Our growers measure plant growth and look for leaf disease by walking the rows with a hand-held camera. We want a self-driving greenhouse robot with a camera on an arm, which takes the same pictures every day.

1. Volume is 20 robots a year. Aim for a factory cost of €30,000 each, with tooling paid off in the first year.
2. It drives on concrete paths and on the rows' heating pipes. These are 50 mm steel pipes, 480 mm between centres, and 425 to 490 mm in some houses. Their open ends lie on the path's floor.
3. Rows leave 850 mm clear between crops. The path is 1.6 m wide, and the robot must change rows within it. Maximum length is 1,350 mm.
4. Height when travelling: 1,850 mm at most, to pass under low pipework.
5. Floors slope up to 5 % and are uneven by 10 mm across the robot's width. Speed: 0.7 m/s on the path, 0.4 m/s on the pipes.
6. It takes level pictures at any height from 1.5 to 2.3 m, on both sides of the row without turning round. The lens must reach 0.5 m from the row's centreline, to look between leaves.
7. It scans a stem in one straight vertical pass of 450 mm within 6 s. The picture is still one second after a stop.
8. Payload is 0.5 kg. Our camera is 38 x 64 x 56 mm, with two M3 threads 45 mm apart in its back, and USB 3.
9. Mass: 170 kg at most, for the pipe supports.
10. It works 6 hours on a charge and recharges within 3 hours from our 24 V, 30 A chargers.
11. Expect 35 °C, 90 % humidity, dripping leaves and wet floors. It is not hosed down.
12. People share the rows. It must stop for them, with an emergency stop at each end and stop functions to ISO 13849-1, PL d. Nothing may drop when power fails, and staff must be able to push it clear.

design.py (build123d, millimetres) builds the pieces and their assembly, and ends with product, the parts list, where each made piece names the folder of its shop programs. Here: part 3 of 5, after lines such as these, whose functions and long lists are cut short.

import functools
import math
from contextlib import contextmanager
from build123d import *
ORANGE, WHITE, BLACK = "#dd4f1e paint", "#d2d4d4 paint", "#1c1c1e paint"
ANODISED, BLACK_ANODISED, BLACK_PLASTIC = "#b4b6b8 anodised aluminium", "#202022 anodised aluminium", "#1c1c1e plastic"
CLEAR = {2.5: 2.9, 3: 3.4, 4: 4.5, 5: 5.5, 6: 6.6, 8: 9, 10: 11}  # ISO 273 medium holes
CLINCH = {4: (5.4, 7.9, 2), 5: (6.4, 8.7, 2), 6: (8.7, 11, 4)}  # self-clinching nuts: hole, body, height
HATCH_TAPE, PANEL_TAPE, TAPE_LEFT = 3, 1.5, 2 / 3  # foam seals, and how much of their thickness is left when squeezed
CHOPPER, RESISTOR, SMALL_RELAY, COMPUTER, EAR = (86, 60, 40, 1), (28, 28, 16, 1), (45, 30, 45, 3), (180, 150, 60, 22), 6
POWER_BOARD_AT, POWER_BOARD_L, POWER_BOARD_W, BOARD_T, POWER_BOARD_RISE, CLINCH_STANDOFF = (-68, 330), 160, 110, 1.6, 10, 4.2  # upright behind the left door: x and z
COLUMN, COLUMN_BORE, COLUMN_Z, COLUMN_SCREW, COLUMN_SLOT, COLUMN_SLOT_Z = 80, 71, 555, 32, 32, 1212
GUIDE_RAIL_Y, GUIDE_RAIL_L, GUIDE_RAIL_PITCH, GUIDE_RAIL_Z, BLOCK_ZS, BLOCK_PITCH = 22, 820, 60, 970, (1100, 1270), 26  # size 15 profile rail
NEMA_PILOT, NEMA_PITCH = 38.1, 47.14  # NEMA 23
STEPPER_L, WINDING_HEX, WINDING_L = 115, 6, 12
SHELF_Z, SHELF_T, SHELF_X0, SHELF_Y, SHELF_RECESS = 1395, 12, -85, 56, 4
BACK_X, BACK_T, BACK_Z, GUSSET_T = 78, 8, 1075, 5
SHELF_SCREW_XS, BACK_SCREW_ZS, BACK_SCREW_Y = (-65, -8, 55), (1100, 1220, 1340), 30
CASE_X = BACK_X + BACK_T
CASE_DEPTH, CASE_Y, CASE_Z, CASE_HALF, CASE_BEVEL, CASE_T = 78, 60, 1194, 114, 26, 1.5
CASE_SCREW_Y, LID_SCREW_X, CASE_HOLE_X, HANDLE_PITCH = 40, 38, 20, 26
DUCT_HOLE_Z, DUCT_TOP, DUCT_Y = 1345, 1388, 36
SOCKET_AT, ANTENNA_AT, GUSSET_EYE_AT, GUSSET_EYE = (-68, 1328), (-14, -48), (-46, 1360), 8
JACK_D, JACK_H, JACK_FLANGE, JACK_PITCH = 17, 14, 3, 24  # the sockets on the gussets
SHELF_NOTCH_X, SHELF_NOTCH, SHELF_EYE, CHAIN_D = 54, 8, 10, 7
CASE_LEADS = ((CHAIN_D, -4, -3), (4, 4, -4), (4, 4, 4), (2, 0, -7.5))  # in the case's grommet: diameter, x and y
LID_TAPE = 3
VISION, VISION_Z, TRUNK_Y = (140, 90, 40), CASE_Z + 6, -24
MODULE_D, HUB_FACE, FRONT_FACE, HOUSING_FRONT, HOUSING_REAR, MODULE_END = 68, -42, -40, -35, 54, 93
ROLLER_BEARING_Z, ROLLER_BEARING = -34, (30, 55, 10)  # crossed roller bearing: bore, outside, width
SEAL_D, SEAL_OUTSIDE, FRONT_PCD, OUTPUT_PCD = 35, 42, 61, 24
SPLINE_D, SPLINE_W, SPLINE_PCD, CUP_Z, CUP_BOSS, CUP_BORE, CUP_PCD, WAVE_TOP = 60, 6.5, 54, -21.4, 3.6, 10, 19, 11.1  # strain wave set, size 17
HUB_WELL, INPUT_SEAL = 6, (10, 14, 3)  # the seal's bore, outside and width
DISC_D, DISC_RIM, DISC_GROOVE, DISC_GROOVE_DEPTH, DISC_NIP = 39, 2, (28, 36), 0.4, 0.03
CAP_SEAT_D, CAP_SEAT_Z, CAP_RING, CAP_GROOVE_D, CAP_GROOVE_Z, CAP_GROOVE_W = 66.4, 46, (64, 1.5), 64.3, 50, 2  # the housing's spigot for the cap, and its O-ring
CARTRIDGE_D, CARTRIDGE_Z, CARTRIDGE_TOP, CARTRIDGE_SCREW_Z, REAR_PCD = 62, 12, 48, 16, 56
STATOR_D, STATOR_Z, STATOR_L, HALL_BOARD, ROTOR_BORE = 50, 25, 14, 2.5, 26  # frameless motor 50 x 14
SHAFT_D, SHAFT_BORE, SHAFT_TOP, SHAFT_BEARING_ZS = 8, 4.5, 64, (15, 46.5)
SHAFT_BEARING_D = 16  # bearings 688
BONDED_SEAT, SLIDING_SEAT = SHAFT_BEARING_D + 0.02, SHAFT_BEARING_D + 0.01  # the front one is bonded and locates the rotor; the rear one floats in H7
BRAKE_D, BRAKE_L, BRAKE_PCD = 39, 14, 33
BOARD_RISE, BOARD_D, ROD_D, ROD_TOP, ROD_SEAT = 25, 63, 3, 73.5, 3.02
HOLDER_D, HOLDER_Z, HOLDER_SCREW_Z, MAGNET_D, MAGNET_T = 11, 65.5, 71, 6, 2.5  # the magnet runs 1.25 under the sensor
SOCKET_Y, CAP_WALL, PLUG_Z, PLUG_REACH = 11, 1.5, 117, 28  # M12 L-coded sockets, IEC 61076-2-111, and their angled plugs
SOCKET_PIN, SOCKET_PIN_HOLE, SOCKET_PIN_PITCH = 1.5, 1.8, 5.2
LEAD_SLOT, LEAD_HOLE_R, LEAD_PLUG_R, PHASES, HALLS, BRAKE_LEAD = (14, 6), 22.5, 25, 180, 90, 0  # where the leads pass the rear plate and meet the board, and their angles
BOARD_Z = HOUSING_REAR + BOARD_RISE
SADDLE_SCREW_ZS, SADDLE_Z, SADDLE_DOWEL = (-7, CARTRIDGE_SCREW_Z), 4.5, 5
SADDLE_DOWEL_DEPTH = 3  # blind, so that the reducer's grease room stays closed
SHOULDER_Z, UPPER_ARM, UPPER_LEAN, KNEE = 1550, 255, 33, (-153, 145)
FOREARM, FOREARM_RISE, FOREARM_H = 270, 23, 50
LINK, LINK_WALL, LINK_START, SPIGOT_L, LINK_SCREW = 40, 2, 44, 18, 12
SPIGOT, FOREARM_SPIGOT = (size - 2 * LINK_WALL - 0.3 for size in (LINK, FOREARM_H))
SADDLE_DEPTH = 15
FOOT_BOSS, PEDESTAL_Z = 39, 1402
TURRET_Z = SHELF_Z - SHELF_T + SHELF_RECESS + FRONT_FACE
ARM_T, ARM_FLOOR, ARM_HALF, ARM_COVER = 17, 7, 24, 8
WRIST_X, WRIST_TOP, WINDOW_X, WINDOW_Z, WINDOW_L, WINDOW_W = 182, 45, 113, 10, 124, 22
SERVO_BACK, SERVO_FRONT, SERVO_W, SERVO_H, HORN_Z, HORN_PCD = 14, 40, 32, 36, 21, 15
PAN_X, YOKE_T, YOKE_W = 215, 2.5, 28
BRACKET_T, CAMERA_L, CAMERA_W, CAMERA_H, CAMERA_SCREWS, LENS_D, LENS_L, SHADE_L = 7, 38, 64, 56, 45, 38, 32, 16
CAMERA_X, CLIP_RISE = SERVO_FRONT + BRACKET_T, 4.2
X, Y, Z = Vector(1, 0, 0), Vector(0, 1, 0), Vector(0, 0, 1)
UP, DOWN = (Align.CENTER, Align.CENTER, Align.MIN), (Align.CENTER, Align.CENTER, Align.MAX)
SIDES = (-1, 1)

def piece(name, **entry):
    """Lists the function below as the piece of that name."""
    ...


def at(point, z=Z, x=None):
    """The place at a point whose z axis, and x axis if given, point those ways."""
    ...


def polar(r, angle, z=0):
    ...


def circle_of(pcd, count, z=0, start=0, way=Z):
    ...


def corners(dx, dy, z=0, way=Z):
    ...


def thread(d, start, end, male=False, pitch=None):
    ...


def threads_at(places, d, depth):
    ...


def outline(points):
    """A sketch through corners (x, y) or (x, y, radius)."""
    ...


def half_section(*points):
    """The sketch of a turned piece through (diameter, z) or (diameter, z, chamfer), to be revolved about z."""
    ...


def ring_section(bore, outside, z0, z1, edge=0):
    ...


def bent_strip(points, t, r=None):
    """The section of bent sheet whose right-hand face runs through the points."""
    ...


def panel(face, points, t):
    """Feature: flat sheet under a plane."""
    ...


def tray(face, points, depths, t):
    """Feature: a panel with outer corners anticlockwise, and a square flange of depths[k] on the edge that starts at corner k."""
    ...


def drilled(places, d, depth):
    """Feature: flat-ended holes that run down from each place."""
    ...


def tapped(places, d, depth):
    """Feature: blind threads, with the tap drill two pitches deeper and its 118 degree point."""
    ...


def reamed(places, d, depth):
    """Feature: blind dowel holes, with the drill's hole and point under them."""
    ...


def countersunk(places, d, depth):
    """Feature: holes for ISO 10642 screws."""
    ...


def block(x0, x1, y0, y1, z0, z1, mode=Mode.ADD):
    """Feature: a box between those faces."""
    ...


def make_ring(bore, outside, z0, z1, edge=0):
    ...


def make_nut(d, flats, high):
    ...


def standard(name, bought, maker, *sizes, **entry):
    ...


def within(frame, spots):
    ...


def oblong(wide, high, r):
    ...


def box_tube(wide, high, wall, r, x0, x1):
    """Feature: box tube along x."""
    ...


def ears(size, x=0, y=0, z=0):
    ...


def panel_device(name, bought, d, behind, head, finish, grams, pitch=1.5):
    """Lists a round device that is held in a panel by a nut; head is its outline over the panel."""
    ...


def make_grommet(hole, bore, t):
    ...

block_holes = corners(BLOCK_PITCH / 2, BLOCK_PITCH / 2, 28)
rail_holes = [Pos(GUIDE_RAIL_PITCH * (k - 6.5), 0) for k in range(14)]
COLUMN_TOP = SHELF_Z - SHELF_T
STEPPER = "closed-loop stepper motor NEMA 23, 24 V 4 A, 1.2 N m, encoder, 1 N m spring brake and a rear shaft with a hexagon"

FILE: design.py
@piece("Lift motor", bought=STEPPER, material="steel and aluminium", finish=BLACK, grams=1190)
def make_lift_motor():
    with BuildPart() as motor:
        with BuildSketch():
            RectangleRounded(57, 57, 4)
        extrude(amount=-STEPPER_L)
        with Locations((0, 0, -5)):
            with GridLocations(51, 51, 2, 2):
                Box(13, 13, STEPPER_L - 5, align=DOWN, mode=Mode.SUBTRACT)
        Cylinder(NEMA_PILOT / 2 - 0.01, 1.6, align=UP)
        drilled([Pos(0, 0, 1.6)], 8.1, STEPPER_L + 1.6)
        drilled(corners(NEMA_PITCH / 2, NEMA_PITCH / 2), 5, 5)
        block(-36, -28, -9, 9, -105, -85)  # keyed socket
    return motor.part


@piece("Lift motor shaft", bought=STEPPER, material="steel", finish="steel", grams=55)
def make_lift_motor_shaft():
    """Without power, a ratchet on its hexagon winds the lift up through the right door: 1.3 N m against brake and weight, 10 mm a turn."""
    with BuildPart() as shaft:
        revolve(ring_section(0, 8, -STEPPER_L, 21, 0.5), Axis.Z)
        with BuildSketch(Plane.XY.offset(-STEPPER_L)):
            RegularPolygon(WINDING_HEX / 2, 6, major_radius=False)
        extrude(amount=-WINDING_L)
        block(-4, 4, -5, -3.5, 6, 21, Mode.SUBTRACT)
    return shaft.part


GUIDE_RAIL = f"profile rail 15, {GUIDE_RAIL_L} long, with two standard carriages, 11.4 kN, rust-proof plated, with wipers and lubricating cartridges"


def rail_section(play=0):
    side = [(7.5 + play, 0), (7.5 + play, 5), (5.5 + play, 7), (5.5 + play, 9), (7.5 + play, 11), (7.5 + play, 15 + play)]
    return Plane.YZ * outline(side + [(-y, z) for y, z in side[::-1]])


@piece("Guide rail", bought=GUIDE_RAIL, material="bearing steel", finish="chrome", grams=1190)
def make_guide_rail():
    with BuildPart() as rail:
        extrude(rail_section(), GUIDE_RAIL_L / 2, both=True)
        drilled(within(Pos(0, 0, 15), rail_holes), 7.5, 5.3)
        drilled(within(Pos(0, 0, 15), rail_holes), CLEAR[4], 15)
    return rail.part


standard("Rail plug", "plastic cap for the 7.5 mm counterbore of a size 15 rail", make_ring, 0, 7.5, -1.1, 0, material="acetal (POM)", finish=BLACK_PLASTIC, grams=0.07)


@piece("Guide block", bought=GUIDE_RAIL, material="bearing steel", finish="chrome", grams=180, threads=threads_at(block_holes, 4, 6))
def make_guide_block():
    with BuildPart() as carriage:
        block(-19.7, 19.7, -17, 17, 4.3, 28)
        block(-30.7, 30.7, -16.5, 16.5, 4.3, 27)
        extrude(rail_section(0.04), 31, both=True, mode=Mode.SUBTRACT)
        drilled(block_holes, 4, 6)
    return carriage.part


@piece("Limit switch", bought="inductive proximity switch M8 x 1, 2 mm on all metals, 24 V, PNP", material="stainless steel", finish="nickel", grams=15, threads=[thread(8, (0, 0, 0), (0, 0, -6), True, 1)])
def make_limit_switch():
    """Like the home switch it senses the nut plate, 1 mm away, and not the column, 4 mm away; its lock nut keeps that setting."""
    with BuildPart() as switch:
        revolve(ring_section(0, 8, -6, 22), Axis.Z)
        add(make_nut(6, 13, 4))
    return switch.part


panel_device("Home switch", "flat inductive proximity switch M18, 28 mm head, 2 mm on aluminium, 24 V, PNP", 18, 8, [(28, 0), (28, 8, 1.5), (18, 8), (18, 6), (9, 6), (9, 12), (0, 12)], BLACK_PLASTIC, 15, 1)


@piece("Cable clip", bought="cable clip 10 mm, black polyamide, M4 foot", material="PA6", finish=BLACK_PLASTIC, grams=3)
def make_cable_clip():  # its loop opens to take the cable, and is drawn closed
    with BuildPart() as clip:
        block(-6, 13, -10, 10, 0, 2)
        with BuildSketch(Plane.XZ):
            with Locations((13, 8)):
                Circle(8)
                Circle(5.2, mode=Mode.SUBTRACT)
        extrude(amount=10, both=True)
        drilled([Pos(0, 0, 2)], CLEAR[4], 2)
    return clip.part


# ---- Carriage
shelf_screws = [at((x, s * SHELF_Y, SHELF_Z - SHELF_T / 2), Y * s) for s in SIDES for x in SHELF_SCREW_XS]
back_screws = [at((BACK_X + BACK_T / 2, s * SHELF_Y, z), Y * s) for s in SIDES for z in BACK_SCREW_ZS]
shelf_end_screws = [at((BACK_X, s * BACK_SCREW_Y, SHELF_Z - SHELF_T / 2), X) for s in SIDES]
case_screws = [at((CASE_X, s * CASE_SCREW_Y, CASE_Z + i * (CASE_HALF - 16)), X) for s in SIDES for i in SIDES]
vision_place = at((CASE_X + CASE_T, 0, VISION_Z), X, Z)
duct_screws = [at((CASE_X, s * (DUCT_Y + 7), DUCT_HOLE_Z + 10), X) for s in SIDES]
shelf_notch = [(SHELF_NOTCH_X - SHELF_NOTCH / 2, SOCKET_Y + s * SHELF_NOTCH / 2, 3.5) for s in SIDES] + [(BACK_X + 10, SOCKET_Y - s * SHELF_NOTCH / 2, 3.5) for s in SIDES]  # the arm's lead is laid in through it
shelf_eye = Pos(SHELF_NOTCH_X, SOCKET_Y, SHELF_Z)
jack_screws = [Pos(0, s * JACK_PITCH / 2) for s in SIDES]


@piece("Shelf", material="aluminium 6061-T6", finish=WHITE)
def make_shelf():
    top = Pos(0, 0, SHELF_Z)
    with BuildPart() as shelf:
        panel(Plane(top), [(SHELF_X0, -SHELF_Y), (BACK_X, -SHELF_Y), (BACK_X, SHELF_Y), (SHELF_X0, SHELF_Y)], SHELF_T)
        drilled([top], FOOT_BOSS + 2, SHELF_T)
        drilled([at((0, 0, COLUMN_TOP), -Z)], MODULE_D + 0.05, SHELF_RECESS)
        drilled(within(top, circle_of(FRONT_PCD, 4)), CLEAR[3], SHELF_T)
        drilled(within(top, circle_of(FRONT_PCD, 4)), 6, 3.5)
        drilled(corners(COLUMN_SCREW, COLUMN_SCREW, SHELF_Z), CLEAR[6], SHELF_T)
        drilled([top * Pos(*ANTENNA_AT)], 6, SHELF_T)
        drilled([shelf_eye], SHELF_EYE, SHELF_T)
        extrude(top * outline(shelf_notch), SHELF_T, dir=-Z, mode=Mode.SUBTRACT)
        tapped(shelf_screws + shelf_end_screws, 4, 9.5)
    return shelf.part


@piece("Gusset", material="aluminium 6061-T6", finish=WHITE)
def make_gusset():
    with BuildPart() as gusset:
        panel(Plane.XY, [(SHELF_X0, SHELF_Z, 2), (SHELF_X0, 1318, 10), (28, BACK_Z, 5), (CASE_X, BACK_Z, 2), (CASE_X, SHELF_Z, 2)], GUSSET_T)
        extrude(outline([(-36, 1361, 4), (-34, 1312, 10), (36, 1145, 4), (36, 1361, 4)]), GUSSET_T, dir=-Z, mode=Mode.SUBTRACT)
        drilled([Pos(p.position.X, p.position.Z) for p in shelf_screws[:3] + back_screws[:3]], CLEAR[4], GUSSET_T)
        drilled(within(Pos(*SOCKET_AT), jack_screws), 3, GUSSET_T)
        drilled([Pos(*GUSSET_EYE_AT)], GUSSET_EYE, GUSSET_T)
    return gusset.part


@piece("Back plate", material="aluminium 6061-T6", finish=WHITE)
def make_back_plate():
    with BuildPart() as plate:
        block(BACK_X, CASE_X, -SHELF_Y, SHELF_Y, BACK_Z, SHELF_Z)
        drilled([spot * Pos(0, 0, BACK_T) for spot in shelf_end_screws], CLEAR[4], BACK_T)
        drilled([at((CASE_X, 0, DUCT_HOLE_Z), X)], 32, BACK_T)
        drilled(case_screws + duct_screws + within(vision_place, ears(VISION, z=-CASE_T)), 4, BACK_T)
        tapped(back_screws, 4, 9.5)
    return plate.part


case_holes = [at((CASE_X + CASE_HOLE_X, 0, CASE_Z + CASE_HALF), Z), at((CASE_X + CASE_HOLE_X, TRUNK_Y, CASE_Z - CASE_HALF), -Z)]
lid_screws = [at((CASE_X + LID_SCREW_X, s * CASE_SCREW_Y, CASE_Z + i * CASE_HALF), Z * i) for s in SIDES for i in SIDES]
handle_screws = [at((CASE_X + CASE_DEPTH - CASE_T, -CASE_SCREW_Y, CASE_Z - 8 + s * HANDLE_PITCH / 2), -X) for s in SIDES]


@piece("Case", material="aluminium 5052-H32", finish="#d8d0d0 paint")
def make_case():  # its upper corners are welded shut, and the reliefs of the lower ones drain it; the welds are left off
    short, deep = CASE_DEPTH - CASE_BEVEL, CASE_DEPTH - 2 * CASE_T
    cheek = lambda a, b: [(a, 0), (b, 0), (b, deep - CASE_BEVEL), (b - CASE_BEVEL + CASE_T, deep), (a + CASE_BEVEL - CASE_T, deep), (a, deep - CASE_BEVEL)]
    with BuildPart() as case:
        tray(Plane((CASE_X, 0, CASE_Z), -Y, -X), [(-CASE_Y, -CASE_HALF), (CASE_Y, -CASE_HALF), (CASE_Y, CASE_HALF), (-CASE_Y, CASE_HALF)], {0: short - 2, 1: cheek, 2: short - 2, 3: cheek}, CASE_T)
        drilled([spot * Pos(0, 0, CASE_T) for spot in case_screws] + within(vision_place, ears(VISION)) + lid_screws, CLEAR[4], CASE_T)
        drilled(case_holes[:1], 22, CASE_T)
        drilled(case_holes[1:], 16.3, CASE_T)
    return case.part


LID_Y, LID_Z = CASE_Y - CASE_T - LID_TAPE * TAPE_LEFT, CASE_HALF - CASE_T - LID_TAPE * TAPE_LEFT
LAP_X0, LAP_X1 = CASE_X + LID_SCREW_X - 6, CASE_X + CASE_DEPTH - CASE_BEVEL - 2
lid_nuts = [spot * Pos(0, 0, LID_Z - CASE_HALF) for spot in lid_screws]


def lid_section(t):
    """The lid's outer face, thickened inward by t."""
    rear = CASE_X + CASE_DEPTH
    side = [(LAP_X0, -LID_Z), (rear - CASE_BEVEL + CASE_HALF - CASE_T - LID_Z, -LID_Z), (rear, CASE_BEVEL - CASE_HALF)]
    return Plane.XZ * bent_strip([(x, CASE_Z + z) for x, z in side + [(x, -z) for x, z in side[::-1]]], t, 2 * CASE_T - t)


@piece("Case lid", material="aluminium 5052-H32", finish="#d8d0d0 paint")
def make_case_lid():
    with BuildPart() as lid:
        extrude(lid_section(CASE_T), LID_Y, both=True)
        drilled(lid_nuts, CLINCH[4][0], CASE_T)
        drilled(handle_screws, CLEAR[4], CASE_T)
    return lid.part


@piece("Lid seal", bought=f"self-adhesive closed-cell EPDM foam tape, {LID_TAPE} thick", material="foam", finish="grey foam", grams=2)
def make_lid_seal():
    """One closed loop: along both edges of the lid, where the cheeks squeeze it, and across both laps."""
    with BuildPart() as seal:
        for s in SIDES:
            extrude(Pos(0, s * LID_Y) * lid_section(1.8 * CASE_T), LID_TAPE, dir=Y * s)
            block(LAP_X0, LAP_X1, -LID_Y - LID_TAPE, LID_Y + LID_TAPE, *sorted(CASE_Z + s * z for z in (LID_Z, LID_Z + LID_TAPE)))
        drilled(lid_screws, CLEAR[4], CASE_HALF - LID_Z)
    return seal.part


@piece("Lid pull", bought="finger pull 38 x 12, black polyamide, M4 inserts", material="PA6", finish=BLACK_PLASTIC, grams=8, threads=threads_at([at((s * HANDLE_PITCH / 2, 0, 0), -Z) for s in SIDES], 4, 8))
def make_lid_pull():
    with BuildPart() as pull:
        with BuildSketch():
            SlotOverall(HANDLE_PITCH + 12, 12)
        extrude(amount=12)
        chamfer(pull.edges().group_by(Axis.Z)[-1], 2)
        drilled([at((s * HANDLE_PITCH / 2, 0, 0), -Z) for s in SIDES], 4, 8)
    return pull.part


@piece("Cable duct", material="PA12", finish=BLACK_PLASTIC)
def make_cable_duct():
    low = CASE_Z + CASE_HALF + 0.3
    side = lambda w: Plane.XZ * outline([(CASE_X, low), (CASE_X + 40 - w, low), (CASE_X + 40 - w, low + 24, 15), (CASE_X + 17 - w, DUCT_TOP - 6 - w, 6 - w), (CASE_X, DUCT_TOP - 6 - w)])
    with BuildPart() as duct:
        extrude(side(0), DUCT_Y, both=True)
        block(CASE_X, CASE_X + 3, -DUCT_Y - 13, DUCT_Y + 13, DUCT_HOLE_Z + 2, DUCT_HOLE_Z + 18)
        extrude(side(2.5), DUCT_Y - 2.5, both=True, mode=Mode.SUBTRACT)
        drilled([spot * Pos(0, 0, 3) for spot in duct_screws], CLEAR[4], 3)
    return duct.part


@piece("Vision computer", bought="embedded vision computer 24 V 20 W, USB 3, Ethernet, CAN, Wi-Fi, with a pass-through for the arm's supply", material="electronic unit", finish="#3a3d42 paint", grams=520)
def make_vision_computer():
    length, width, high = VISION
    with BuildPart() as unit:
        Box(length + 4 * EAR, width, 3, align=UP)
        Box(length, width, high, align=UP)
        with Locations((0, 0, high)):  # cooling ribs
            with GridLocations(0, 8, 1, 10):
                Box(length, 4, 6, align=DOWN, mode=Mode.SUBTRACT)
        for s, y in ((1, 0), (-1, -TRUNK_Y)):  # keyed sockets
            with Locations((s * length / 2, y, CASE_HOLE_X - CASE_T)):
                Box(4, 20, 18)
        drilled(ears(VISION, z=3), CLEAR[4], 3)
    return unit.part


standard("Shelf grommet", "slit rubber grommet for a 10 mm hole and a 7 mm cable, 12 mm panel", make_grommet, SHELF_EYE, CHAIN_D, SHELF_T, material="rubber", finish="black rubber", grams=1)
standard("Gusset grommet", "slit rubber grommet for an 8 mm hole, bore 5, 5 mm panel", make_grommet, GUSSET_EYE, 5, GUSSET_T, material="rubber", finish="black rubber", grams=0.5)


@piece("Case grommet", bought="slit blind rubber grommet for a 22 mm hole, 1.5 mm panel", material="rubber", finish="black rubber", grams=3)
def make_case_grommet():
    """It is pierced for each lead, and closes round it."""
    with BuildPart() as grommet:
        add(make_grommet(22, 0, CASE_T))
        for d, x, y in CASE_LEADS:
            drilled([Pos(x, y, 2)], d, CASE_T + 4)
    return grommet.part


def make_gusset_socket(head):
    """It stands wholly on the gusset's outside, so that nothing inside comes down on the mast's cap; head is its outline over the body."""
    with BuildPart() as port:
        with BuildSketch():
            SlotOverall(JACK_PITCH + 8, 12, rotation=90)
        extrude(amount=JACK_FLANGE)
        revolve(half_section((0, 0), (JACK_D, 0), (JACK_D, JACK_H, 1), *head), Axis.Z)
        drilled(within(Pos(0, 0, JACK_FLANGE), jack_screws), CLEAR[3], JACK_FLANGE)
    return port.part


standard("Camera socket", "sealed surface-mount USB 3 socket M12, side lead, with its keyed plug", make_gusset_socket, [(11, JACK_H), (9, 24), (0, 24)], material="plastic and metal", finish=BLACK_PLASTIC, grams=15)
standard("Service socket", "sealed surface-mount Ethernet socket M12, side lead, capped", make_gusset_socket, [(0, JACK_H)], material="plastic and metal", finish=BLACK_PLASTIC, grams=12)

@piece("Antenna", bought="hinged rod antenna 2.4 GHz, M6 stud", material="plastic", finish=BLACK_PLASTIC, grams=25, threads=[thread(6, (0, 0, 0), (0, 0, -11), True)])
def make_antenna():
    with BuildPart() as antenna:
        revolve(half_section((0, -11), (6, -11), (6, 0), (12, 0), (12, 34, 2), (0, 34)), Axis.Z)
        revolve(at((0, 0, 27), polar(1, 180) - Z * math.tan(math.radians(15))) * half_section((0, 0), (11, 0), (11, 40), (9, 120, 2), (0, 120)), Axis((0, 0, 27), polar(1, 180) - Z * math.tan(math.radians(15))))
    return antenna.part


# ---- Joint module, shared by rotation, shoulder and elbow
def radial(angle, z, d=MODULE_D):
    return at(polar(d / 2, angle, z), polar(1, angle), Z)


def output_screws(z, way=Z):
    """Five screws; the sixth place on their circle takes a dowel."""
    return [at(polar(OUTPUT_PCD / 2, way.Z * a, z), way) for a in (30, 90, 150, 210, 330)]


def output_dowel(z, way=Z):
    return at(polar(OUTPUT_PCD / 2, way.Z * 270, z), way)


def output_seat(z, depth):
    """Feature: a link's recess, screw holes and dowel hole for a hub whose face lies at z."""
    drilled([Pos(0, 0, z)], SEAL_D + 0.05, 1)
    drilled(output_screws(z + depth), CLEAR[4], depth)
    drilled([output_dowel(z + depth)], 3.1, depth)


CARTRIDGE_SCREWS = (60, 180, 300)
front_screws, spline_screws, cup_screws = circle_of(FRONT_PCD, 4, 0, 45, -Z), circle_of(SPLINE_PCD, 6, 0, 30), circle_of(CUP_PCD, 6)
rear_screws, brake_screws = circle_of(REAR_PCD, 4, 0, 45), circle_of(BRAKE_PCD, 3)
lead_holes = [at(polar(LEAD_HOLE_R, a, HOUSING_REAR), Z, polar(1, a + 90)) for a in (PHASES, HALLS)]  # the motor's plugs pass through them
INNER_FACE = ROLLER_BEARING_Z + ROLLER_BEARING[2]
HUB_TOP = INNER_FACE - DISC_NIP  # each hub is faced to its own bearing's measured width, within 0.01


@piece("Module housing", material="aluminium 6061-T6", finish=BLACK_ANODISED)
def make_module_housing():
    with BuildPart() as housing:
        revolve(half_section((ROLLER_BEARING[1], HOUSING_FRONT, 0.4), (MODULE_D, HOUSING_FRONT, 0.4), (MODULE_D, CAP_SEAT_Z, 0.3), (CAP_SEAT_D, CAP_SEAT_Z), (CAP_SEAT_D, HOUSING_REAR, 0.5),
                             (CARTRIDGE_D, HOUSING_REAR, 0.5), (CARTRIDGE_D, CARTRIDGE_Z), (SPLINE_D, CARTRIDGE_Z, 0.3), (SPLINE_D, 0), (46, 0), (46, INNER_FACE), (ROLLER_BEARING[1], INNER_FACE)), Axis.Z)
        revolve(ring_section(CAP_GROOVE_D, MODULE_D, CAP_GROOVE_Z - CAP_GROOVE_W / 2, CAP_GROOVE_Z + CAP_GROOVE_W / 2), Axis.Z, mode=Mode.SUBTRACT)
        tapped(spline_screws, 3, 6.5)
        tapped(within(Pos(0, 0, HOUSING_FRONT), front_screws), 2.5, 6.5)
        tapped(circle_of(FRONT_PCD, 4, HOUSING_FRONT, 0, -Z), 3, 7.5)
        tapped([radial(0, z) for z in SADDLE_SCREW_ZS[:1]], 4, 7.1)
        drilled([radial(0, CARTRIDGE_SCREW_Z)], CLEAR[4], 5)
        drilled([radial(0, SADDLE_Z)], SADDLE_DOWEL + 0.1, SADDLE_DOWEL_DEPTH)
        countersunk([radial(a, CARTRIDGE_SCREW_Z) for a in CARTRIDGE_SCREWS], 3, 5)
    return housing.part


@piece("Bearing cap", material="aluminium 6061-T6", finish=BLACK_ANODISED)
def make_bearing_cap():
    """Its flange stands clear of the housing, so that its screws clamp the bearing's split ring."""
    pilot, flange = ROLLER_BEARING[1] - 0.05, HOUSING_FRONT - 0.1
    with BuildPart() as cap:
        revolve(half_section((SEAL_OUTSIDE, FRONT_FACE, 0.4), (MODULE_D, FRONT_FACE, 0.4), (MODULE_D, flange, 0.4), (pilot, flange), (pilot, ROLLER_BEARING_Z, 0.3), (SEAL_OUTSIDE, ROLLER_BEARING_Z)), Axis.Z)
        drilled(within(Pos(0, 0, FRONT_FACE), front_screws), CLEAR[2.5], 5)
        drilled(within(Pos(0, 0, FRONT_FACE), front_screws), 4.8, 2.7)
        drilled(circle_of(FRONT_PCD, 4, FRONT_FACE, 0, -Z), CLEAR[3], 5)
    return cap.part


@piece("Output hub", material="stainless steel 303", finish="stainless steel")
def make_output_hub():
    with BuildPart() as hub:
        revolve(half_section((0, HUB_FACE), (SEAL_D, HUB_FACE, 0.4), (SEAL_D, ROLLER_BEARING_Z, 0.5), (ROLLER_BEARING[0] - 0.01, ROLLER_BEARING_Z), (ROLLER_BEARING[0] - 0.01, HUB_TOP, 0.5),
                             (CUP_BORE, HUB_TOP, 0.3), (CUP_BORE, HUB_TOP - HUB_WELL), (0, HUB_TOP - HUB_WELL)), Axis.Z)
        tapped(within(Pos(0, 0, HUB_TOP), cup_screws), 5, 9)
        tapped(output_screws(HUB_FACE, -Z), 4, 7.2)
        reamed([output_dowel(HUB_FACE, -Z)], 3, 5)
    return hub.part


@piece("Clamp disc", material="alloy steel 42CrMo4", finish="blackened steel")
def make_clamp_disc():
    """It lies solid on the hub, so that six M5 screws of class 12.9, at 9 kN each, hold 77 N m through it, and it centres the flexspline.
    Its relieved rim springs by the nip, and so clamps the bearing's inner ring with about 6 kN."""
    pilot, rim = CUP_BORE - 0.02, INNER_FACE + DISC_RIM
    with BuildPart() as disc:
        revolve(half_section((ROD_SEAT, HUB_TOP - 4), (pilot, HUB_TOP - 4, 0.3), (pilot, HUB_TOP), (DISC_D, HUB_TOP, 0.3), (DISC_D, rim), (27, rim), (27, CUP_Z), (pilot, CUP_Z),
                             (pilot, CUP_Z + 3, 0.3), (ROD_SEAT, CUP_Z + 3)), Axis.Z)
        revolve(ring_section(*DISC_GROOVE, HUB_TOP, HUB_TOP + DISC_GROOVE_DEPTH), Axis.Z, mode=Mode.SUBTRACT)
        drilled(within(Pos(0, 0, CUP_Z), cup_screws), CLEAR[5], CUP_Z - HUB_TOP)
    return disc.part


@piece("Cup washer", material="stainless steel 304", finish="stainless steel")
def make_cup_washer():
    with BuildPart() as washer:
        revolve(ring_section(CUP_BORE, 27, -2, 0), Axis.Z)
        drilled(cup_screws, CLEAR[5], 2)
    return washer.part


@piece("Sensor rod", material="stainless steel 304", finish="stainless steel")
def make_sensor_rod():
    """It stands on the floor of the hub's well, and runs in a bush at each end of the rotor shaft."""
    return make_ring(0, ROD_D, HUB_TOP - HUB_WELL, ROD_TOP)


holder_screw = radial(180, HOLDER_SCREW_Z, HOLDER_D)


@piece("Magnet holder", material="aluminium 6061-T6", finish="aluminium")
def make_magnet_holder():
    """It centres the magnet, which stands on the rod's end."""
    top, pocket = ROD_TOP + MAGNET_T - 0.5, MAGNET_D + 0.05
    with BuildPart() as holder:
        revolve(half_section((ROD_SEAT, HOLDER_Z), (HOLDER_D, HOLDER_Z, 0.3), (HOLDER_D, top, 0.3), (pocket, top), (pocket, ROD_TOP), (ROD_SEAT, ROD_TOP)), Axis.Z)
        drilled([holder_screw], 3, HOLDER_D)
    return holder.part


@piece("Rod bush", bought="flanged polymer bush 3 x 4.5 x 5, flange 7", material="acetal (POM)", finish="grey plastic", grams=0.1)
def make_rod_bush():
    with BuildPart() as bush:
        revolve(half_section((ROD_D + 0.03, 0.75), (7, 0.75), (7, 0), (SHAFT_BORE, 0), (SHAFT_BORE, -4.25, 0.3), (ROD_D + 0.03, -4.25)), Axis.Z)
    return bush.part


@piece("Motor cartridge", material="aluminium 6061-T6", finish="aluminium")
def make_motor_cartridge():
    d, bearing = CARTRIDGE_D - 0.03, SHAFT_BEARING_ZS[0]
    with BuildPart() as cartridge:
        revolve(half_section((INPUT_SEAL[1], CARTRIDGE_Z, 0.3), (d, CARTRIDGE_Z, 0.3), (d, CARTRIDGE_TOP, 0.3), (STATOR_D + 0.05, CARTRIDGE_TOP, 0.4), (STATOR_D + 0.05, STATOR_Z), (48.5, STATOR_Z), (48.5, bearing + 5),
                             (BONDED_SEAT, bearing + 5, 0.3), (BONDED_SEAT, bearing), (INPUT_SEAL[1], bearing)), Axis.Z)
        tapped(within(Pos(0, 0, CARTRIDGE_TOP), rear_screws), 3, 7)
        tapped([radial(a, CARTRIDGE_SCREW_Z, CARTRIDGE_D) for a in CARTRIDGE_SCREWS], 3, 8.5)
        tapped([radial(0, CARTRIDGE_SCREW_Z, CARTRIDGE_D)], 4, 10.5)
    return cartridge.part


@piece("Rear plate", material="aluminium 6061-T6", finish="aluminium")
def make_rear_plate():
    d, bearing = CARTRIDGE_D - 0.1, SHAFT_BEARING_ZS[1]
    floor = bearing + 5.1  # end play for the rotor
    with BuildPart() as plate:
        revolve(half_section((SLIDING_SEAT, bearing, 0.3), (STATOR_D + 0.02, bearing, 0.3), (STATOR_D + 0.02, CARTRIDGE_TOP), (d, CARTRIDGE_TOP, 0.3), (d, HOUSING_REAR, 0.3),
                             (13.5, HOUSING_REAR), (13.5, floor), (SLIDING_SEAT, floor)), Axis.Z)
        top = Pos(0, 0, HOUSING_REAR)
        drilled(within(top, rear_screws), CLEAR[3], HOUSING_REAR - CARTRIDGE_TOP)
        drilled(within(top, brake_screws), 2.5, HOUSING_REAR - bearing)
        with BuildSketch(*[Plane(spot) for spot in lead_holes]):
            SlotOverall(*LEAD_SLOT)
        extrude(amount=bearing - HOUSING_REAR, mode=Mode.SUBTRACT)
    return plate.part


@piece("Rotor shaft", material="steel C45", finish="blackened steel")
def make_rotor_shaft():
    low, high, seat = SHAFT_BEARING_ZS[0] + 5, SHAFT_BEARING_ZS[1], ROTOR_BORE - 0.03
    end, journal = SHAFT_D - 0.01, SHAFT_D + 0.004  # g6 and k5
    with BuildPart() as shaft:
        revolve(half_section((SHAFT_BORE, 0), (end, 0, 0.3), (end, low - 6), (journal, low - 5), (journal, low), (10.4, low), (10.4, low + 1.5), (28, low + 1.5), (28, STATOR_Z - 2), (seat, STATOR_Z - 2), (seat, STATOR_Z + STATOR_L + 2, 0.4),
                             (10.4, STATOR_Z + STATOR_L + 2), (10.4, high), (journal, high), (journal, high + 5), (end, high + 6), (end, SHAFT_TOP, 0.3), (SHAFT_BORE, SHAFT_TOP)), Axis.Z)
        for z0, z1 in ((0, WAVE_TOP), (HOUSING_REAR, SHAFT_TOP)):  # flats for the set screw and the brake's hub
            block(SHAFT_D / 2 - 0.5, SHAFT_D, -SHAFT_D, SHAFT_D, z0, z1, Mode.SUBTRACT)
    return shaft.part


@piece("Wave spacer", material="stainless steel 303", finish="stainless steel")
def make_wave_spacer():
    """The input seal's lip runs on it. Retaining compound fixes it on the rotor shaft, and seals the way under it."""
    with BuildPart() as spacer:
        revolve(half_section((SHAFT_D + 0.05, WAVE_TOP), (INPUT_SEAL[0], WAVE_TOP), (INPUT_SEAL[0], SHAFT_BEARING_ZS[0], 0.3), (SHAFT_D + 0.05, SHAFT_BEARING_ZS[0])), Axis.Z)
    return spacer.part


chain_places = [Pos(0, s * SOCKET_Y) for s in (1, -1)]  # in and out
CAP_SCREW_SEAT, SEAL_WASHER_T = BOARD_Z + BOARD_T + 3, 0.5


@piece("Module cap", material="PA12", finish=BLACK_PLASTIC)
def make_module_cap():
    """Its skirt laps the housing's spigot and squeezes the O-ring there; sealing washers close its screw holes."""
    r, board, bore, rim = MODULE_D / 2, BOARD_Z + BOARD_T, CAP_SEAT_D / 2 + 0.1, CAP_SEAT_Z + 0.3
    skirt = [(r, HOUSING_REAR + 4), (bore + CAP_WALL, HOUSING_REAR + 2), (bore + CAP_WALL, rim), (bore + 0.4, rim), (bore, rim + 1.2), (bore, HOUSING_REAR + 0.3), (r - 2, HOUSING_REAR + 1.5)]
    with BuildPart() as cap:
        revolve(Plane.XZ * outline([(0, MODULE_END), (r, MODULE_END, 5), *skirt, (r - 2, MODULE_END - CAP_WALL, 3), (0, MODULE_END - CAP_WALL)]), Axis.Z)
        with Locations(*within(Pos(0, 0, board), rear_screws)):
            Cylinder(5, MODULE_END - board - 1.4, align=UP)
        drilled(within(Pos(0, 0, MODULE_END), rear_screws), CLEAR[3], MODULE_END - board)
        drilled(within(Pos(0, 0, MODULE_END), rear_screws), 7.4, MODULE_END - CAP_SCREW_SEAT)
        drilled(within(Pos(0, 0, MODULE_END), chain_places), 12.3, CAP_WALL)
    return cap.part


@piece("Cap O-ring", bought="ORING {}x{}".format(*CAP_RING), material="rubber NBR", finish="black rubber")
def make_cap_ring():
    with BuildPart() as ring:
        Torus(sum(CAP_RING) / 2, CAP_RING[1] / 2)
    return ring.part


standard("Sealing washer M3", "NYLON M3", make_ring, 3.2, 7, 0, SEAL_WASHER_T)
SOCKET_FOOT, SOCKET_TOP = MODULE_END - CAP_WALL, MODULE_END + 10
socket_pins = corners(SOCKET_PIN_PITCH / 2, SOCKET_PIN_PITCH / 2)


@piece("Chain socket", bought="board-mounted M12 panel socket, L-coded, 4 poles, 16 A, IP67 with the O-ring in its shoulder", material="brass and plastic", finish="nickel", grams=9, threads=[thread(12, (0, 0, SOCKET_FOOT), (0, 0, SOCKET_TOP), True, 1)])
def make_chain_socket():  # its contacts, key and O-ring are left off
    with BuildPart() as socket:
        revolve(half_section((0, BOARD_Z + BOARD_T), (15, BOARD_Z + BOARD_T), (15, SOCKET_FOOT), (12, SOCKET_FOOT), (12, SOCKET_TOP, 0.5), (0, SOCKET_TOP)), Axis.Z)
        with Locations(*within(Pos(0, 0, BOARD_Z - 1), socket_pins)):
            Cylinder(SOCKET_PIN / 2, BOARD_T + 1, align=UP)
    return socket.part


standard("Socket ring", "slotted ring nut M12 x 1, 16 x 2.5", make_ring, 12, 16, 0, 2.5, material="brass", finish="nickel", grams=1.8, threads=[thread(12, (0, 0, 0), (0, 0, 2.5), pitch=1)])


@piece("Chain plug", bought="angled M12 plug, L-coded, 4 poles, 16 A, moulded on its lead", material="brass and plastic", finish=BLACK_PLASTIC, grams=14, threads=[thread(12, (0, 0, MODULE_END + 3), (0, 0, SOCKET_TOP), pitch=1)])
def make_chain_plug():
    with BuildPart() as plug:
        revolve(half_section((12, MODULE_END + 3), (16, MODULE_END + 3, 0.5), (16, PLUG_Z - 9, 0.5), (14, PLUG_Z - 9), (14, PLUG_Z + 7, 2), (0, PLUG_Z + 7), (0, SOCKET_TOP), (12, SOCKET_TOP)), Axis.Z)
        with Locations(at((0, 0, PLUG_Z), X)):
            Cylinder(5, PLUG_REACH, align=UP)
    return plug.part


@piece("Driver board", material="FR4", finish="green")
def make_driver_board():
    with BuildPart() as board:
        Cylinder(BOARD_D / 2, BOARD_T, align=UP)
        drilled(within(Pos(0, 0, BOARD_T), rear_screws), 3.2, BOARD_T)
        drilled([Pos(0, 0, BOARD_T) * place * pin for place in chain_places for pin in socket_pins], SOCKET_PIN_HOLE, BOARD_T)
    return board.part


@piece("Elbow board", material="FR4", finish="green")
def make_elbow_board():
    """The driver board with a 2 A fuse in front of its outgoing socket, for the wrist's thin leads."""
    return make_driver_board()


def make_circular_spline():
    with BuildPart() as ring:  # its fine teeth are drawn as a smooth face
        revolve(ring_section(43.26, SPLINE_D, 0, SPLINE_W, 0.4), Axis.Z)
        drilled(circle_of(SPLINE_PCD, 12, SPLINE_W), 3.5, SPLINE_W)
    return ring.part


def make_flexspline():
    with BuildPart() as cup:
        revolve(half_section((CUP_BORE, CUP_Z), (27.2, CUP_Z), (27.2, CUP_Z + 0.3), (42.4, CUP_Z + 0.3, 1.8), (42.4, -0.5), (42.9, 0), (42.9, SPLINE_W), (41.3, SPLINE_W), (41.3, CUP_Z + 0.8, 1.5),
                             (27.2, CUP_Z + 0.8), (27.2, CUP_Z + CUP_BOSS), (CUP_BORE, CUP_Z + CUP_BOSS)), Axis.Z)
        drilled(within(Pos(0, 0, CUP_Z + CUP_BOSS), cup_screws), CLEAR[5], CUP_BOSS)
    return cup.part


wave_set_screws = [radial(a, 8.8, 18.8) for a in (0, 90)]


def make_wave_generator():
    with BuildPart() as plug:
        revolve(half_section((SHAFT_D, 0), (41, 0), (41, 6.2), (37.8, 6.2), (37.8, 3.2), (33, 3.2), (33, 6.2), (18.8, 6.2), (18.8, WAVE_TOP), (SHAFT_D, WAVE_TOP)), Axis.Z)
        drilled(wave_set_screws, 3, 6)
    return plug.part


for ratio, torque in ((50, 16), (100, 24)):
    reducer = f"strain wave reducer, cup component set 17, {ratio} to 1, {torque} N m, output for 6 M5"
    standard(f"Circular spline {ratio}", reducer, make_circular_spline, material="cast iron", finish="grey steel", grams=75)
    standard(f"Flexspline {ratio}", reducer, make_flexspline, material="alloy steel", finish="bright steel", grams=30)
    standard(f"Wave generator {ratio}", reducer, make_wave_generator, material="bearing steel", finish="bright steel", grams=45, threads=threads_at(wave_set_screws, 3, 5.4))
TORQUE_MOTOR = "frameless brushless joint motor, 50 mm stator, 14 mm stack, 0.42 N m at 4.4 A, up to 48 V, with Hall board"


@piece("Stator", bought=TORQUE_MOTOR, material="laminated silicon steel and copper", finish="copper", grams=114)
def make_stator():
    with BuildPart() as stator:
        revolve(half_section((35, 0), (37.6, 0), (37.6, -4, 1), (46.8, -4, 1), (46.8, 0), (STATOR_D, 0), (STATOR_D, STATOR_L), (46.8, STATOR_L), (46.8, STATOR_L + 4, 1), (37.6, STATOR_L + 4, 1), (37.6, STATOR_L), (35, STATOR_L)), Axis.Z)
        revolve(ring_section(37, 46, STATOR_L + 4, STATOR_L + 4 + HALL_BOARD), Axis.Z, 160)  # Hall sensor board
    return stator.part


standard("Rotor", TORQUE_MOTOR, make_ring, ROTOR_BORE, 33.8, -2, STATOR_L + 2, material="steel ring with neodymium magnets", finish="nickel", grams=49)
standard("Rotor bearing inner ring", "BEARING 688", make_ring, SHAFT_D, 10.6, 0, 5)
standard("Rotor bearing outer ring", "BEARING 688", make_ring, 11, SHAFT_BEARING_D, 0, 5, 0.3)
CROSSED_ROLLER = "crossed roller bearing 30 x 55 x 10, split outer ring, 8.36 kN"


@piece("Output bearing inner ring", bought=CROSSED_ROLLER, material="bearing steel", finish="ground steel", grams=50)
def make_output_bearing_inner():
    with BuildPart() as ring:
        revolve(half_section((ROLLER_BEARING[0], 0, 0.3), (40, 0), (40, 2.5), (45, 5), (40, 7.5), (40, ROLLER_BEARING[2]), (ROLLER_BEARING[0], ROLLER_BEARING[2], 0.3)), Axis.Z)
    return ring.part


@piece("Output bearing outer ring", bought=CROSSED_ROLLER, material="bearing steel", finish="ground steel", grams=70)
def make_output_bearing_outer():
    with BuildPart() as ring:
        revolve(half_section((ROLLER_BEARING[1], 0, 0.3), (43, 0), (43, 3.95), (45.1, 5), (43, 6.05), (43, ROLLER_BEARING[2]), (ROLLER_BEARING[1], ROLLER_BEARING[2], 0.3)), Axis.Z)
    return ring.part


@piece("Output seal", bought="rotary shaft seal 35 x 42 x 4, NBR", material="rubber NBR", finish="black rubber", grams=4)
def make_output_seal():
    with BuildPart() as seal:
        revolve(half_section((36.5, 0), (SEAL_OUTSIDE, 0), (SEAL_OUTSIDE, 4), (40.4, 4), (40.4, 1), (37.8, 1), (36.4, 3.6), (SEAL_D, 3.2), (SEAL_D, 2.6)), Axis.Z)
    return seal.part


@piece("Input seal", bought="rotary shaft seal 10 x 14 x 3, NBR", material="rubber NBR", finish="black rubber", grams=0.5)
def make_input_seal():
    """It keeps the reducer's grease out of the motor, the brake and the board."""
    bore, outside, width = INPUT_SEAL
    with BuildPart() as seal:
        revolve(half_section((11, width), (outside, width), (outside, 0), (12.8, 0), (12.8, 2), (11.8, 2), (11, 0.3), (bore, 0.6), (bore, 1.1)), Axis.Z)
    return seal.part


BRAKE = "slim spring-applied brake 0.32 N m, 24 V 4 W, 39 x 14"


@piece("Brake", bought=BRAKE, material="steel", finish="zinc steel", grams=80)
def make_brake():
    with BuildPart() as brake:
        revolve(half_section((15, 0), (BRAKE_D, 0), (BRAKE_D, BRAKE_L, 0.5), (15, BRAKE_L), (15, 4.05), (28.4, 4.05), (28.4, 1.95), (15, 1.95)), Axis.Z)
        drilled(within(Pos(0, 0, BRAKE_L), brake_screws), CLEAR[2.5], BRAKE_L)
    return brake.part


@piece("Brake disc", bought=BRAKE, material="steel and friction lining", finish="grey steel", grams=12)
def make_brake_disc():
    with BuildPart() as disc:
        revolve(half_section((SHAFT_D + 0.02, 0.5), (13, 0.5), (13, 2), (28, 2), (28, 4), (13, 4), (13, 8), (SHAFT_D + 0.02, 8)), Axis.Z)
        block(SHAFT_D / 2 - 0.48, SHAFT_D / 2 + 1, -2.5, 2.5, 0.5, 8)
    return disc.part


standard("Encoder magnet", "MAGNET 6x2.5", make_ring, 0, MAGNET_D, 0, MAGNET_T, 0.15)  # magnetised across its diameter
standard("Saddle dowel", "ISO2338 5x10", make_ring, 0, SADDLE_DOWEL, 0, 10, 0.5)
standard("Dowel", "ISO2338 3x10", make_ring, 0, 3, 0, 10, 0.3)
standard("Forearm grommet", "slit rubber grommet for an 8 mm hole, 8 x 5, 2 mm panel", make_grommet, 8, 5, LINK_WALL, material="rubber", finish="black rubber", grams=0.4)
standard("Rivet nut M3", "rivet nut M3, steel, small flush head", make_ring, 3, 5, -7, 0, material="steel", finish="zinc steel", grams=0.8, threads=[thread(3, (0, 0, 0), (0, 0, -7))])


@piece("Lead bush", bought="split ribbed cable bush for a 14 x 6 slot, bore 3.4, polyamide", material="PA6", finish="white plastic", grams=0.4)
def make_lead_bush():  # it closes round a lead whose plug is through the slot; its ribs and its split are left off
    with BuildPart() as bush:
        with BuildSketch():
            SlotOverall(*LEAD_SLOT)
            Circle(1.7, mode=Mode.SUBTRACT)
        extrude(amount=CARTRIDGE_TOP - HOUSING_REAR)
    return bush.part


# ---- Arm. A link runs along x from its joint, whose axis is y
def link_screws(x, z=LINK / 2):
    return [at((x, j * LINK_SCREW, s * z), Z * s) for s in SIDES for j in SIDES]


saddle_screws = [at((LINK_START - 2, z - SADDLE_Z, 0), X) for z in SADDLE_SCREW_ZS]
PEDESTAL_L, LINK_SCREW_X = SHOULDER_Z - PEDESTAL_Z, LINK_START + SPIGOT_L / 2


def make_saddle(high, spigot):
    with BuildPart() as saddle:
        extrude(Plane.YZ.offset(LINK_START) * oblong(LINK, high, 2), SADDLE_DEPTH, dir=-X)
        extrude(Plane.YZ.offset(LINK_START) * oblong(SPIGOT, spigot, 1), SPIGOT_L, dir=X)
        chamfer(saddle.edges().group_by(Axis.X)[-1], 0.5)
        Cylinder(MODULE_D / 2, LINK, rotation=(90, 0, 0), mode=Mode.SUBTRACT)
        with BuildSketch(Plane.YZ.offset(LINK_START - 2)):
            RectangleRounded(31.5, 20, 4.5)
        extrude(amount=SPIGOT_L + 2, mode=Mode.SUBTRACT)
        drilled(saddle_screws, CLEAR[4], 10)
        drilled([at((LINK_START - 2, 0, 0), X)], SADDLE_DOWEL, 10)  # the dowel hands the joint's torque to the link
        drilled(link_screws(LINK_SCREW_X, spigot / 2), 4, spigot / 2 - 8)
    return saddle.part


@piece("Shoulder saddle", material="aluminium 6061-T6", finish=BLACK_ANODISED)
def make_shoulder_saddle():
    return make_saddle(LINK, SPIGOT)


@piece("Elbow saddle", material="aluminium 6061-T6", finish=BLACK_ANODISED)
def make_elbow_saddle():
    return make_saddle(FOREARM_H, FOREARM_SPIGOT)


@piece("Pedestal foot", material="aluminium 6061-T6", finish=BLACK_ANODISED)
def make_pedestal_foot():
    """The rotation hub's face lies on z = 0."""
    seat = PEDESTAL_Z - TURRET_Z + HUB_FACE
    with BuildPart() as foot:
        revolve(ring_section(0, FOOT_BOSS, -1, seat - 4), Axis.Z)
        extrude(Plane.XY.offset(seat) * oblong(LINK, LINK, 2), 4, dir=-Z)
        extrude(Plane.XY.offset(seat) * oblong(SPIGOT, SPIGOT, 1), SPIGOT_L, dir=Z)
        chamfer(foot.edges().group_by(Axis.Z)[-1], 0.5)
        drilled([Pos(0, 0, seat + SPIGOT_L)], 32, seat + SPIGOT_L - ARM_FLOOR + 1)
        output_seat(0, ARM_FLOOR - 1)
        drilled(within(at((0, 0, seat), X, -Z), link_screws(-SPIGOT_L / 2, SPIGOT / 2)), 4, SPIGOT / 2)
    return foot.part


@piece("Pedestal", material="aluminium 6063-T6", finish=BLACK_ANODISED)
def make_pedestal():
    with BuildPart() as tube:
        box_tube(LINK, LINK, LINK_WALL, 2, LINK_START, PEDESTAL_L)
        drilled(link_screws(LINK_SCREW_X) + link_screws(PEDESTAL_L - SPIGOT_L / 2), CLEAR[4], LINK_WALL)
    return tube.part


forearm_cable_hole = at((WINDOW_X, LINK / 2, 0), Y)
forearm_screws = link_screws(LINK_SCREW_X, FOREARM_H / 2) + link_screws(WRIST_X - SPIGOT_L / 2, FOREARM_H / 2)
wrist_inserts = link_screws(WRIST_X - SPIGOT_L / 2, FOREARM_SPIGOT / 2 - 0.1)


@piece("Forearm", material="aluminium 6063-T6", finish=BLACK_ANODISED)
def make_forearm():
    with BuildPart() as tube:
        box_tube(LINK, FOREARM_H, LINK_WALL, 2, LINK_START, WRIST_X)
        drilled(forearm_screws, CLEAR[4], LINK_WALL)
        drilled([at((WINDOW_X + s * (WINDOW_L / 2 - 26), -LINK / 2, WINDOW_Z), -Y) for s in SIDES], 5, LINK_WALL)
        drilled([forearm_cable_hole], 8, LINK_WALL)
        with BuildSketch(Plane.XZ.offset(LINK / 2)):
            with Locations((WINDOW_X, WINDOW_Z)):
                SlotOverall(56, 14)  # to reach the wrist's plugs
        extrude(amount=-LINK_WALL, mode=Mode.SUBTRACT)
    return tube.part


@piece("Forearm cover", material="aluminium 5052-H32", finish="#c9cbcc anodised aluminium")
def make_forearm_cover():
    with BuildPart() as cover:
        with BuildSketch():
            RectangleRounded(WINDOW_L, WINDOW_W, 3)
        extrude(amount=1.5)
        drilled([Pos(s * (WINDOW_L / 2 - 26), 0, 1.5) for s in SIDES], CLEAR[3], 1.5)
    return cover.part


ELBOW = polar(UPPER_ARM, 90 + UPPER_LEAN)
knee = Vector(*KNEE)
arm_cover_screws = [Pos(knee * 0.16), Pos(knee * 0.56), Pos(knee)]


def arm_outline(inset=0):
    """Round at both joints, with a straight limb and a dog-leg under the elbow."""
    big, small = MODULE_D / 2 - inset, ARM_HALF - inset
    stations, faces = [(Vector(), big), (knee * 0.36, small), (knee, small), (ELBOW, big)], []
    for (a, ra), (b, rb) in zip(stations, stations[1:]):
        way, lean = math.degrees(math.atan2((b - a).Y, (b - a).X)), math.degrees(math.acos((ra - rb) / (b - a).length))
        faces.append(outline([tuple(p + polar(r, way + s * lean))[:2] for p, r, s in ((a, ra, 1), (a, ra, -1), (b, rb, -1), (b, rb, 1))]))
    with BuildSketch() as shape:
        add(faces)
        for centre, r in stations[:1] + stations[2:]:
            with Locations(centre):
                Circle(r)
        with Locations(stations[1][0]):
            Circle(small - 0.5)
        inner = [v for v in shape.vertices() if 5 < min((Vector(v) - p).length - r for p, r in stations[2:3]) + 5 < 20 and (Vector(v) - knee).X > 5]
        fillet(inner[:1], 12 + inset)
    return shape.sketch


@piece("Upper arm", material="aluminium 6061-T6", finish=BLACK_ANODISED)
def make_upper_arm():
    way = math.degrees(math.atan2(KNEE[1], KNEE[0]))
    with BuildPart() as arm:
        extrude(arm_outline(), ARM_T)
        for centre in (Pos(), Pos(ELBOW)):
            drilled([centre * Pos(0, 0, ARM_T)], 50, ARM_T - ARM_FLOOR)
            drilled([centre * Pos(0, 0, 1)], SEAL_D + 0.05, 1)
            drilled(within(centre, output_screws(ARM_FLOOR)), CLEAR[4], ARM_FLOOR)
            drilled([centre * output_dowel(ARM_FLOOR)], 3.1, ARM_FLOOR)
        with BuildSketch(Plane.XY.offset(3)):
            with Locations(knee * 0.36, knee * 0.78):
                RectangleRounded(70, 42, 10, rotation=way)
        extrude(amount=ARM_T, mode=Mode.SUBTRACT)
        tapped(within(Pos(0, 0, ARM_T), arm_cover_screws), 3, 8)
    return arm.part


@piece("Upper arm cover", material="PA12", finish=BLACK_PLASTIC)
def make_upper_arm_cover():
    with BuildPart() as cover:
        extrude(arm_outline(), ARM_COVER)
        fillet(cover.edges().group_by(Axis.Z)[-1], 6)
        extrude(arm_outline(4), ARM_COVER - 2.5, mode=Mode.SUBTRACT)
        with Locations(*arm_cover_screws):
            Cylinder(5, ARM_COVER - 1, align=UP)
        with Locations(Pos(knee * 0.58) * Rot(0, 0, math.degrees(math.atan2(KNEE[1], KNEE[0])))):  # rib
            Box(0.84 * knee.length, 2.5, ARM_COVER - 1, align=UP)
        drilled(within(Pos(0, 0, ARM_COVER), arm_cover_screws), CLEAR[3], ARM_COVER)
        drilled(within(Pos(0, 0, ARM_COVER), arm_cover_screws), 6.2, 4)
    return cover.part


# ---- Wrist and camera
SERVO = "smart servo 24 V, 200 to 1, 2 N m, absolute encoder, CAN"
servo_holes = [at((SERVO_FRONT, i * 10, j * 12), X) for i in SIDES for j in SIDES]
horn_holes = [spot for s in SIDES for spot in circle_of(HORN_PCD, 4, s * HORN_Z, 45, Z * s)]
pan_place, tilt_place = at((PAN_X, 0, 0), X, Z), at((0, 0, 0), Y, X)


@piece("Servo", bought=SERVO, material="aluminium", finish=BLACK, grams=105, threads=threads_at(servo_holes, 2.5, 6))
def make_servo():
    with BuildPart() as case:
        block(-SERVO_BACK, SERVO_FRONT, -SERVO_W / 2, SERVO_W / 2, -SERVO_H / 2, SERVO_H / 2)
        chamfer(case.edges().filter_by(Axis.Z), 2)
        drilled([Pos(0, 0, SERVO_H / 2)], 21.1, SERVO_H)
        drilled(servo_holes, 2.5, 6)
    return case.part


@piece("Servo horn", bought=SERVO, material="aluminium", finish="blackened steel", grams=20, threads=threads_at(horn_holes, 2.5, 6))
def make_servo_horn():
    side = [(0, HORN_Z), (24, HORN_Z, 0.3), (24, SERVO_H / 2 + 0.1), (21, SERVO_H / 2 + 0.1)]
    with BuildPart() as horn:
        revolve(half_section(*side, *[(d, -z, *c) for d, z, *c in side[::-1]]), Axis.Z)
        drilled(horn_holes, 2.5, 6)
    return horn.part


@piece("Wrist housing", material="PA12", finish=BLACK_PLASTIC)
def make_wrist_housing():
    front, half = PAN_X + SERVO_H / 2, FOREARM_H / 2
    with BuildPart() as housing:
        extrude(Plane.XZ * outline([(WRIST_X, -half), (front, -SERVO_BACK - 4), (front, WRIST_TOP), (WRIST_X + 6, WRIST_TOP, 8), (WRIST_X, half)]), LINK / 2, both=True)
        extrude(Plane.YZ.offset(WRIST_X) * outline([(-LINK / 2, -half, 3), (LINK / 2, -half, 3), (LINK / 2, WRIST_TOP + 0.5, 6), (-LINK / 2, WRIST_TOP + 0.5, 6)]), 60, dir=X, mode=Mode.INTERSECT)
        extrude(Plane.YZ.offset(WRIST_X) * oblong(SPIGOT - 0.2, FOREARM_SPIGOT - 0.2, 1), SPIGOT_L, dir=-X)
        chamfer(housing.edges().group_by(Axis.X)[0], 0.8)
        block(PAN_X - HORN_Z - 2, front, -SERVO_W / 2 - 0.3, SERVO_W / 2 + 0.3, -SERVO_BACK - 0.4, SERVO_FRONT, Mode.SUBTRACT)
        block(WRIST_X - SPIGOT_L, PAN_X, -15, 15, -11, 11, Mode.SUBTRACT)
        drilled(wrist_inserts, 5, 14)
        drilled([pan_place * spot * Pos(0, 0, WRIST_TOP - SERVO_FRONT) for spot in servo_holes], CLEAR[2.5], WRIST_TOP - SERVO_FRONT)
        drilled([at((PAN_X - 8, LINK / 2, 0), Y)], 8, 10)
    return housing.part


YOKE_X = PAN_X + HORN_Z
yoke_base_screws = within(pan_place, circle_of(HORN_PCD, 4, HORN_Z + YOKE_T, 45))
yoke_cheek_screws = [Pos(FOREARM, 0, 0) * tilt_place * spot * Pos(0, 0, YOKE_T) for spot in horn_holes]


@piece("Yoke", material="aluminium 5052-H32", finish=BLACK_ANODISED)
def make_yoke():
    y, tip = HORN_Z + YOKE_T, FOREARM + YOKE_W / 2
    with BuildPart() as yoke:
        extrude(bent_strip([(tip, y), (YOKE_X, y), (YOKE_X, -y), (tip, -y)], YOKE_T), YOKE_W / 2, both=True)
        fillet(yoke.edges().filter_by(Axis.Y).group_by(Axis.X)[-1], 12)
        drilled(yoke_base_screws + yoke_cheek_screws, CLEAR[2.5], YOKE_T)
    return yoke.part


camera_holes = [at((CAMERA_X, s * CAMERA_SCREWS / 2, 0), -X) for s in SIDES]


@piece("Camera bracket", material="PA12", finish=BLACK_PLASTIC)
def make_camera_bracket():
    """A back plate with a roof that keeps drips off the camera."""
    roof = CAMERA_H / 2 + 0.4
    with BuildPart() as bracket:
        extrude(Plane.XZ * outline([(SERVO_FRONT, -24, 3), (CAMERA_X, -24), (CAMERA_X, roof), (CAMERA_X + CAMERA_L + 8, roof), (CAMERA_X + CAMERA_L + 8, roof + 3, 2), (SERVO_FRONT, roof + 3, 4)]), CAMERA_W / 2, both=True)
        seats = [tilt_place * spot * Pos(0, 0, BRACKET_T) for spot in servo_holes]
        drilled(seats, CLEAR[2.5], BRACKET_T)
        drilled(seats, 5.2, 3)
        drilled([spot * Pos(0, 0, BRACKET_T) for spot in camera_holes], CLEAR[3], BRACKET_T)
    return bracket.part


@piece("Camera", bought="colour and depth camera, USB 3, 5 V 3 W, with lens", material="aluminium and glass", finish="#b9bab6 paint", grams=210, threads=threads_at(camera_holes, 3, 6))
def make_camera():
    front = CAMERA_X + CAMERA_L
    with BuildPart() as camera:
        block(CAMERA_X, front, -CAMERA_W / 2, CAMERA_W / 2, -CAMERA_H / 2, CAMERA_H / 2)
        fillet(camera.edges().filter_by(Axis.X), 5)
        revolve(at((front, 0, 0), X) * half_section((0, 0), (LENS_D, 0), (LENS_D, LENS_L, 1), (LENS_D - 6, LENS_L), (LENS_D - 12, LENS_L - 4), (0, LENS_L - 3)), Axis.X)
        drilled(camera_holes, 3, 6)
    return camera.part


@piece("Lens guard", material="PA12", finish=BLACK_PLASTIC)
def make_lens_guard():
    with BuildPart() as guard:
        with BuildSketch():
            RectangleRounded(CAMERA_W - 4, CAMERA_H - 2, 6)
            Circle(LENS_D / 2 + 0.2, mode=Mode.SUBTRACT)
        extrude(amount=SHADE_L)
        chamfer(guard.edges().group_by(Axis.Z)[-1], 1)
    return guard.part


@piece("Lead clip", bought="self-adhesive clip for a 4 mm cable, black polyamide", material="PA6", finish=BLACK_PLASTIC, grams=0.4)
def make_lead_clip():  # its loop opens to take the cable, and is drawn closed
    with BuildPart() as clip:
        Box(10, 10, 1.5, align=UP)
        revolve(at((0, 0, CLIP_RISE), X) * ring_section(4.4, 6.8, -3, 3), Axis((0, 0, CLIP_RISE), X))
    return clip.part
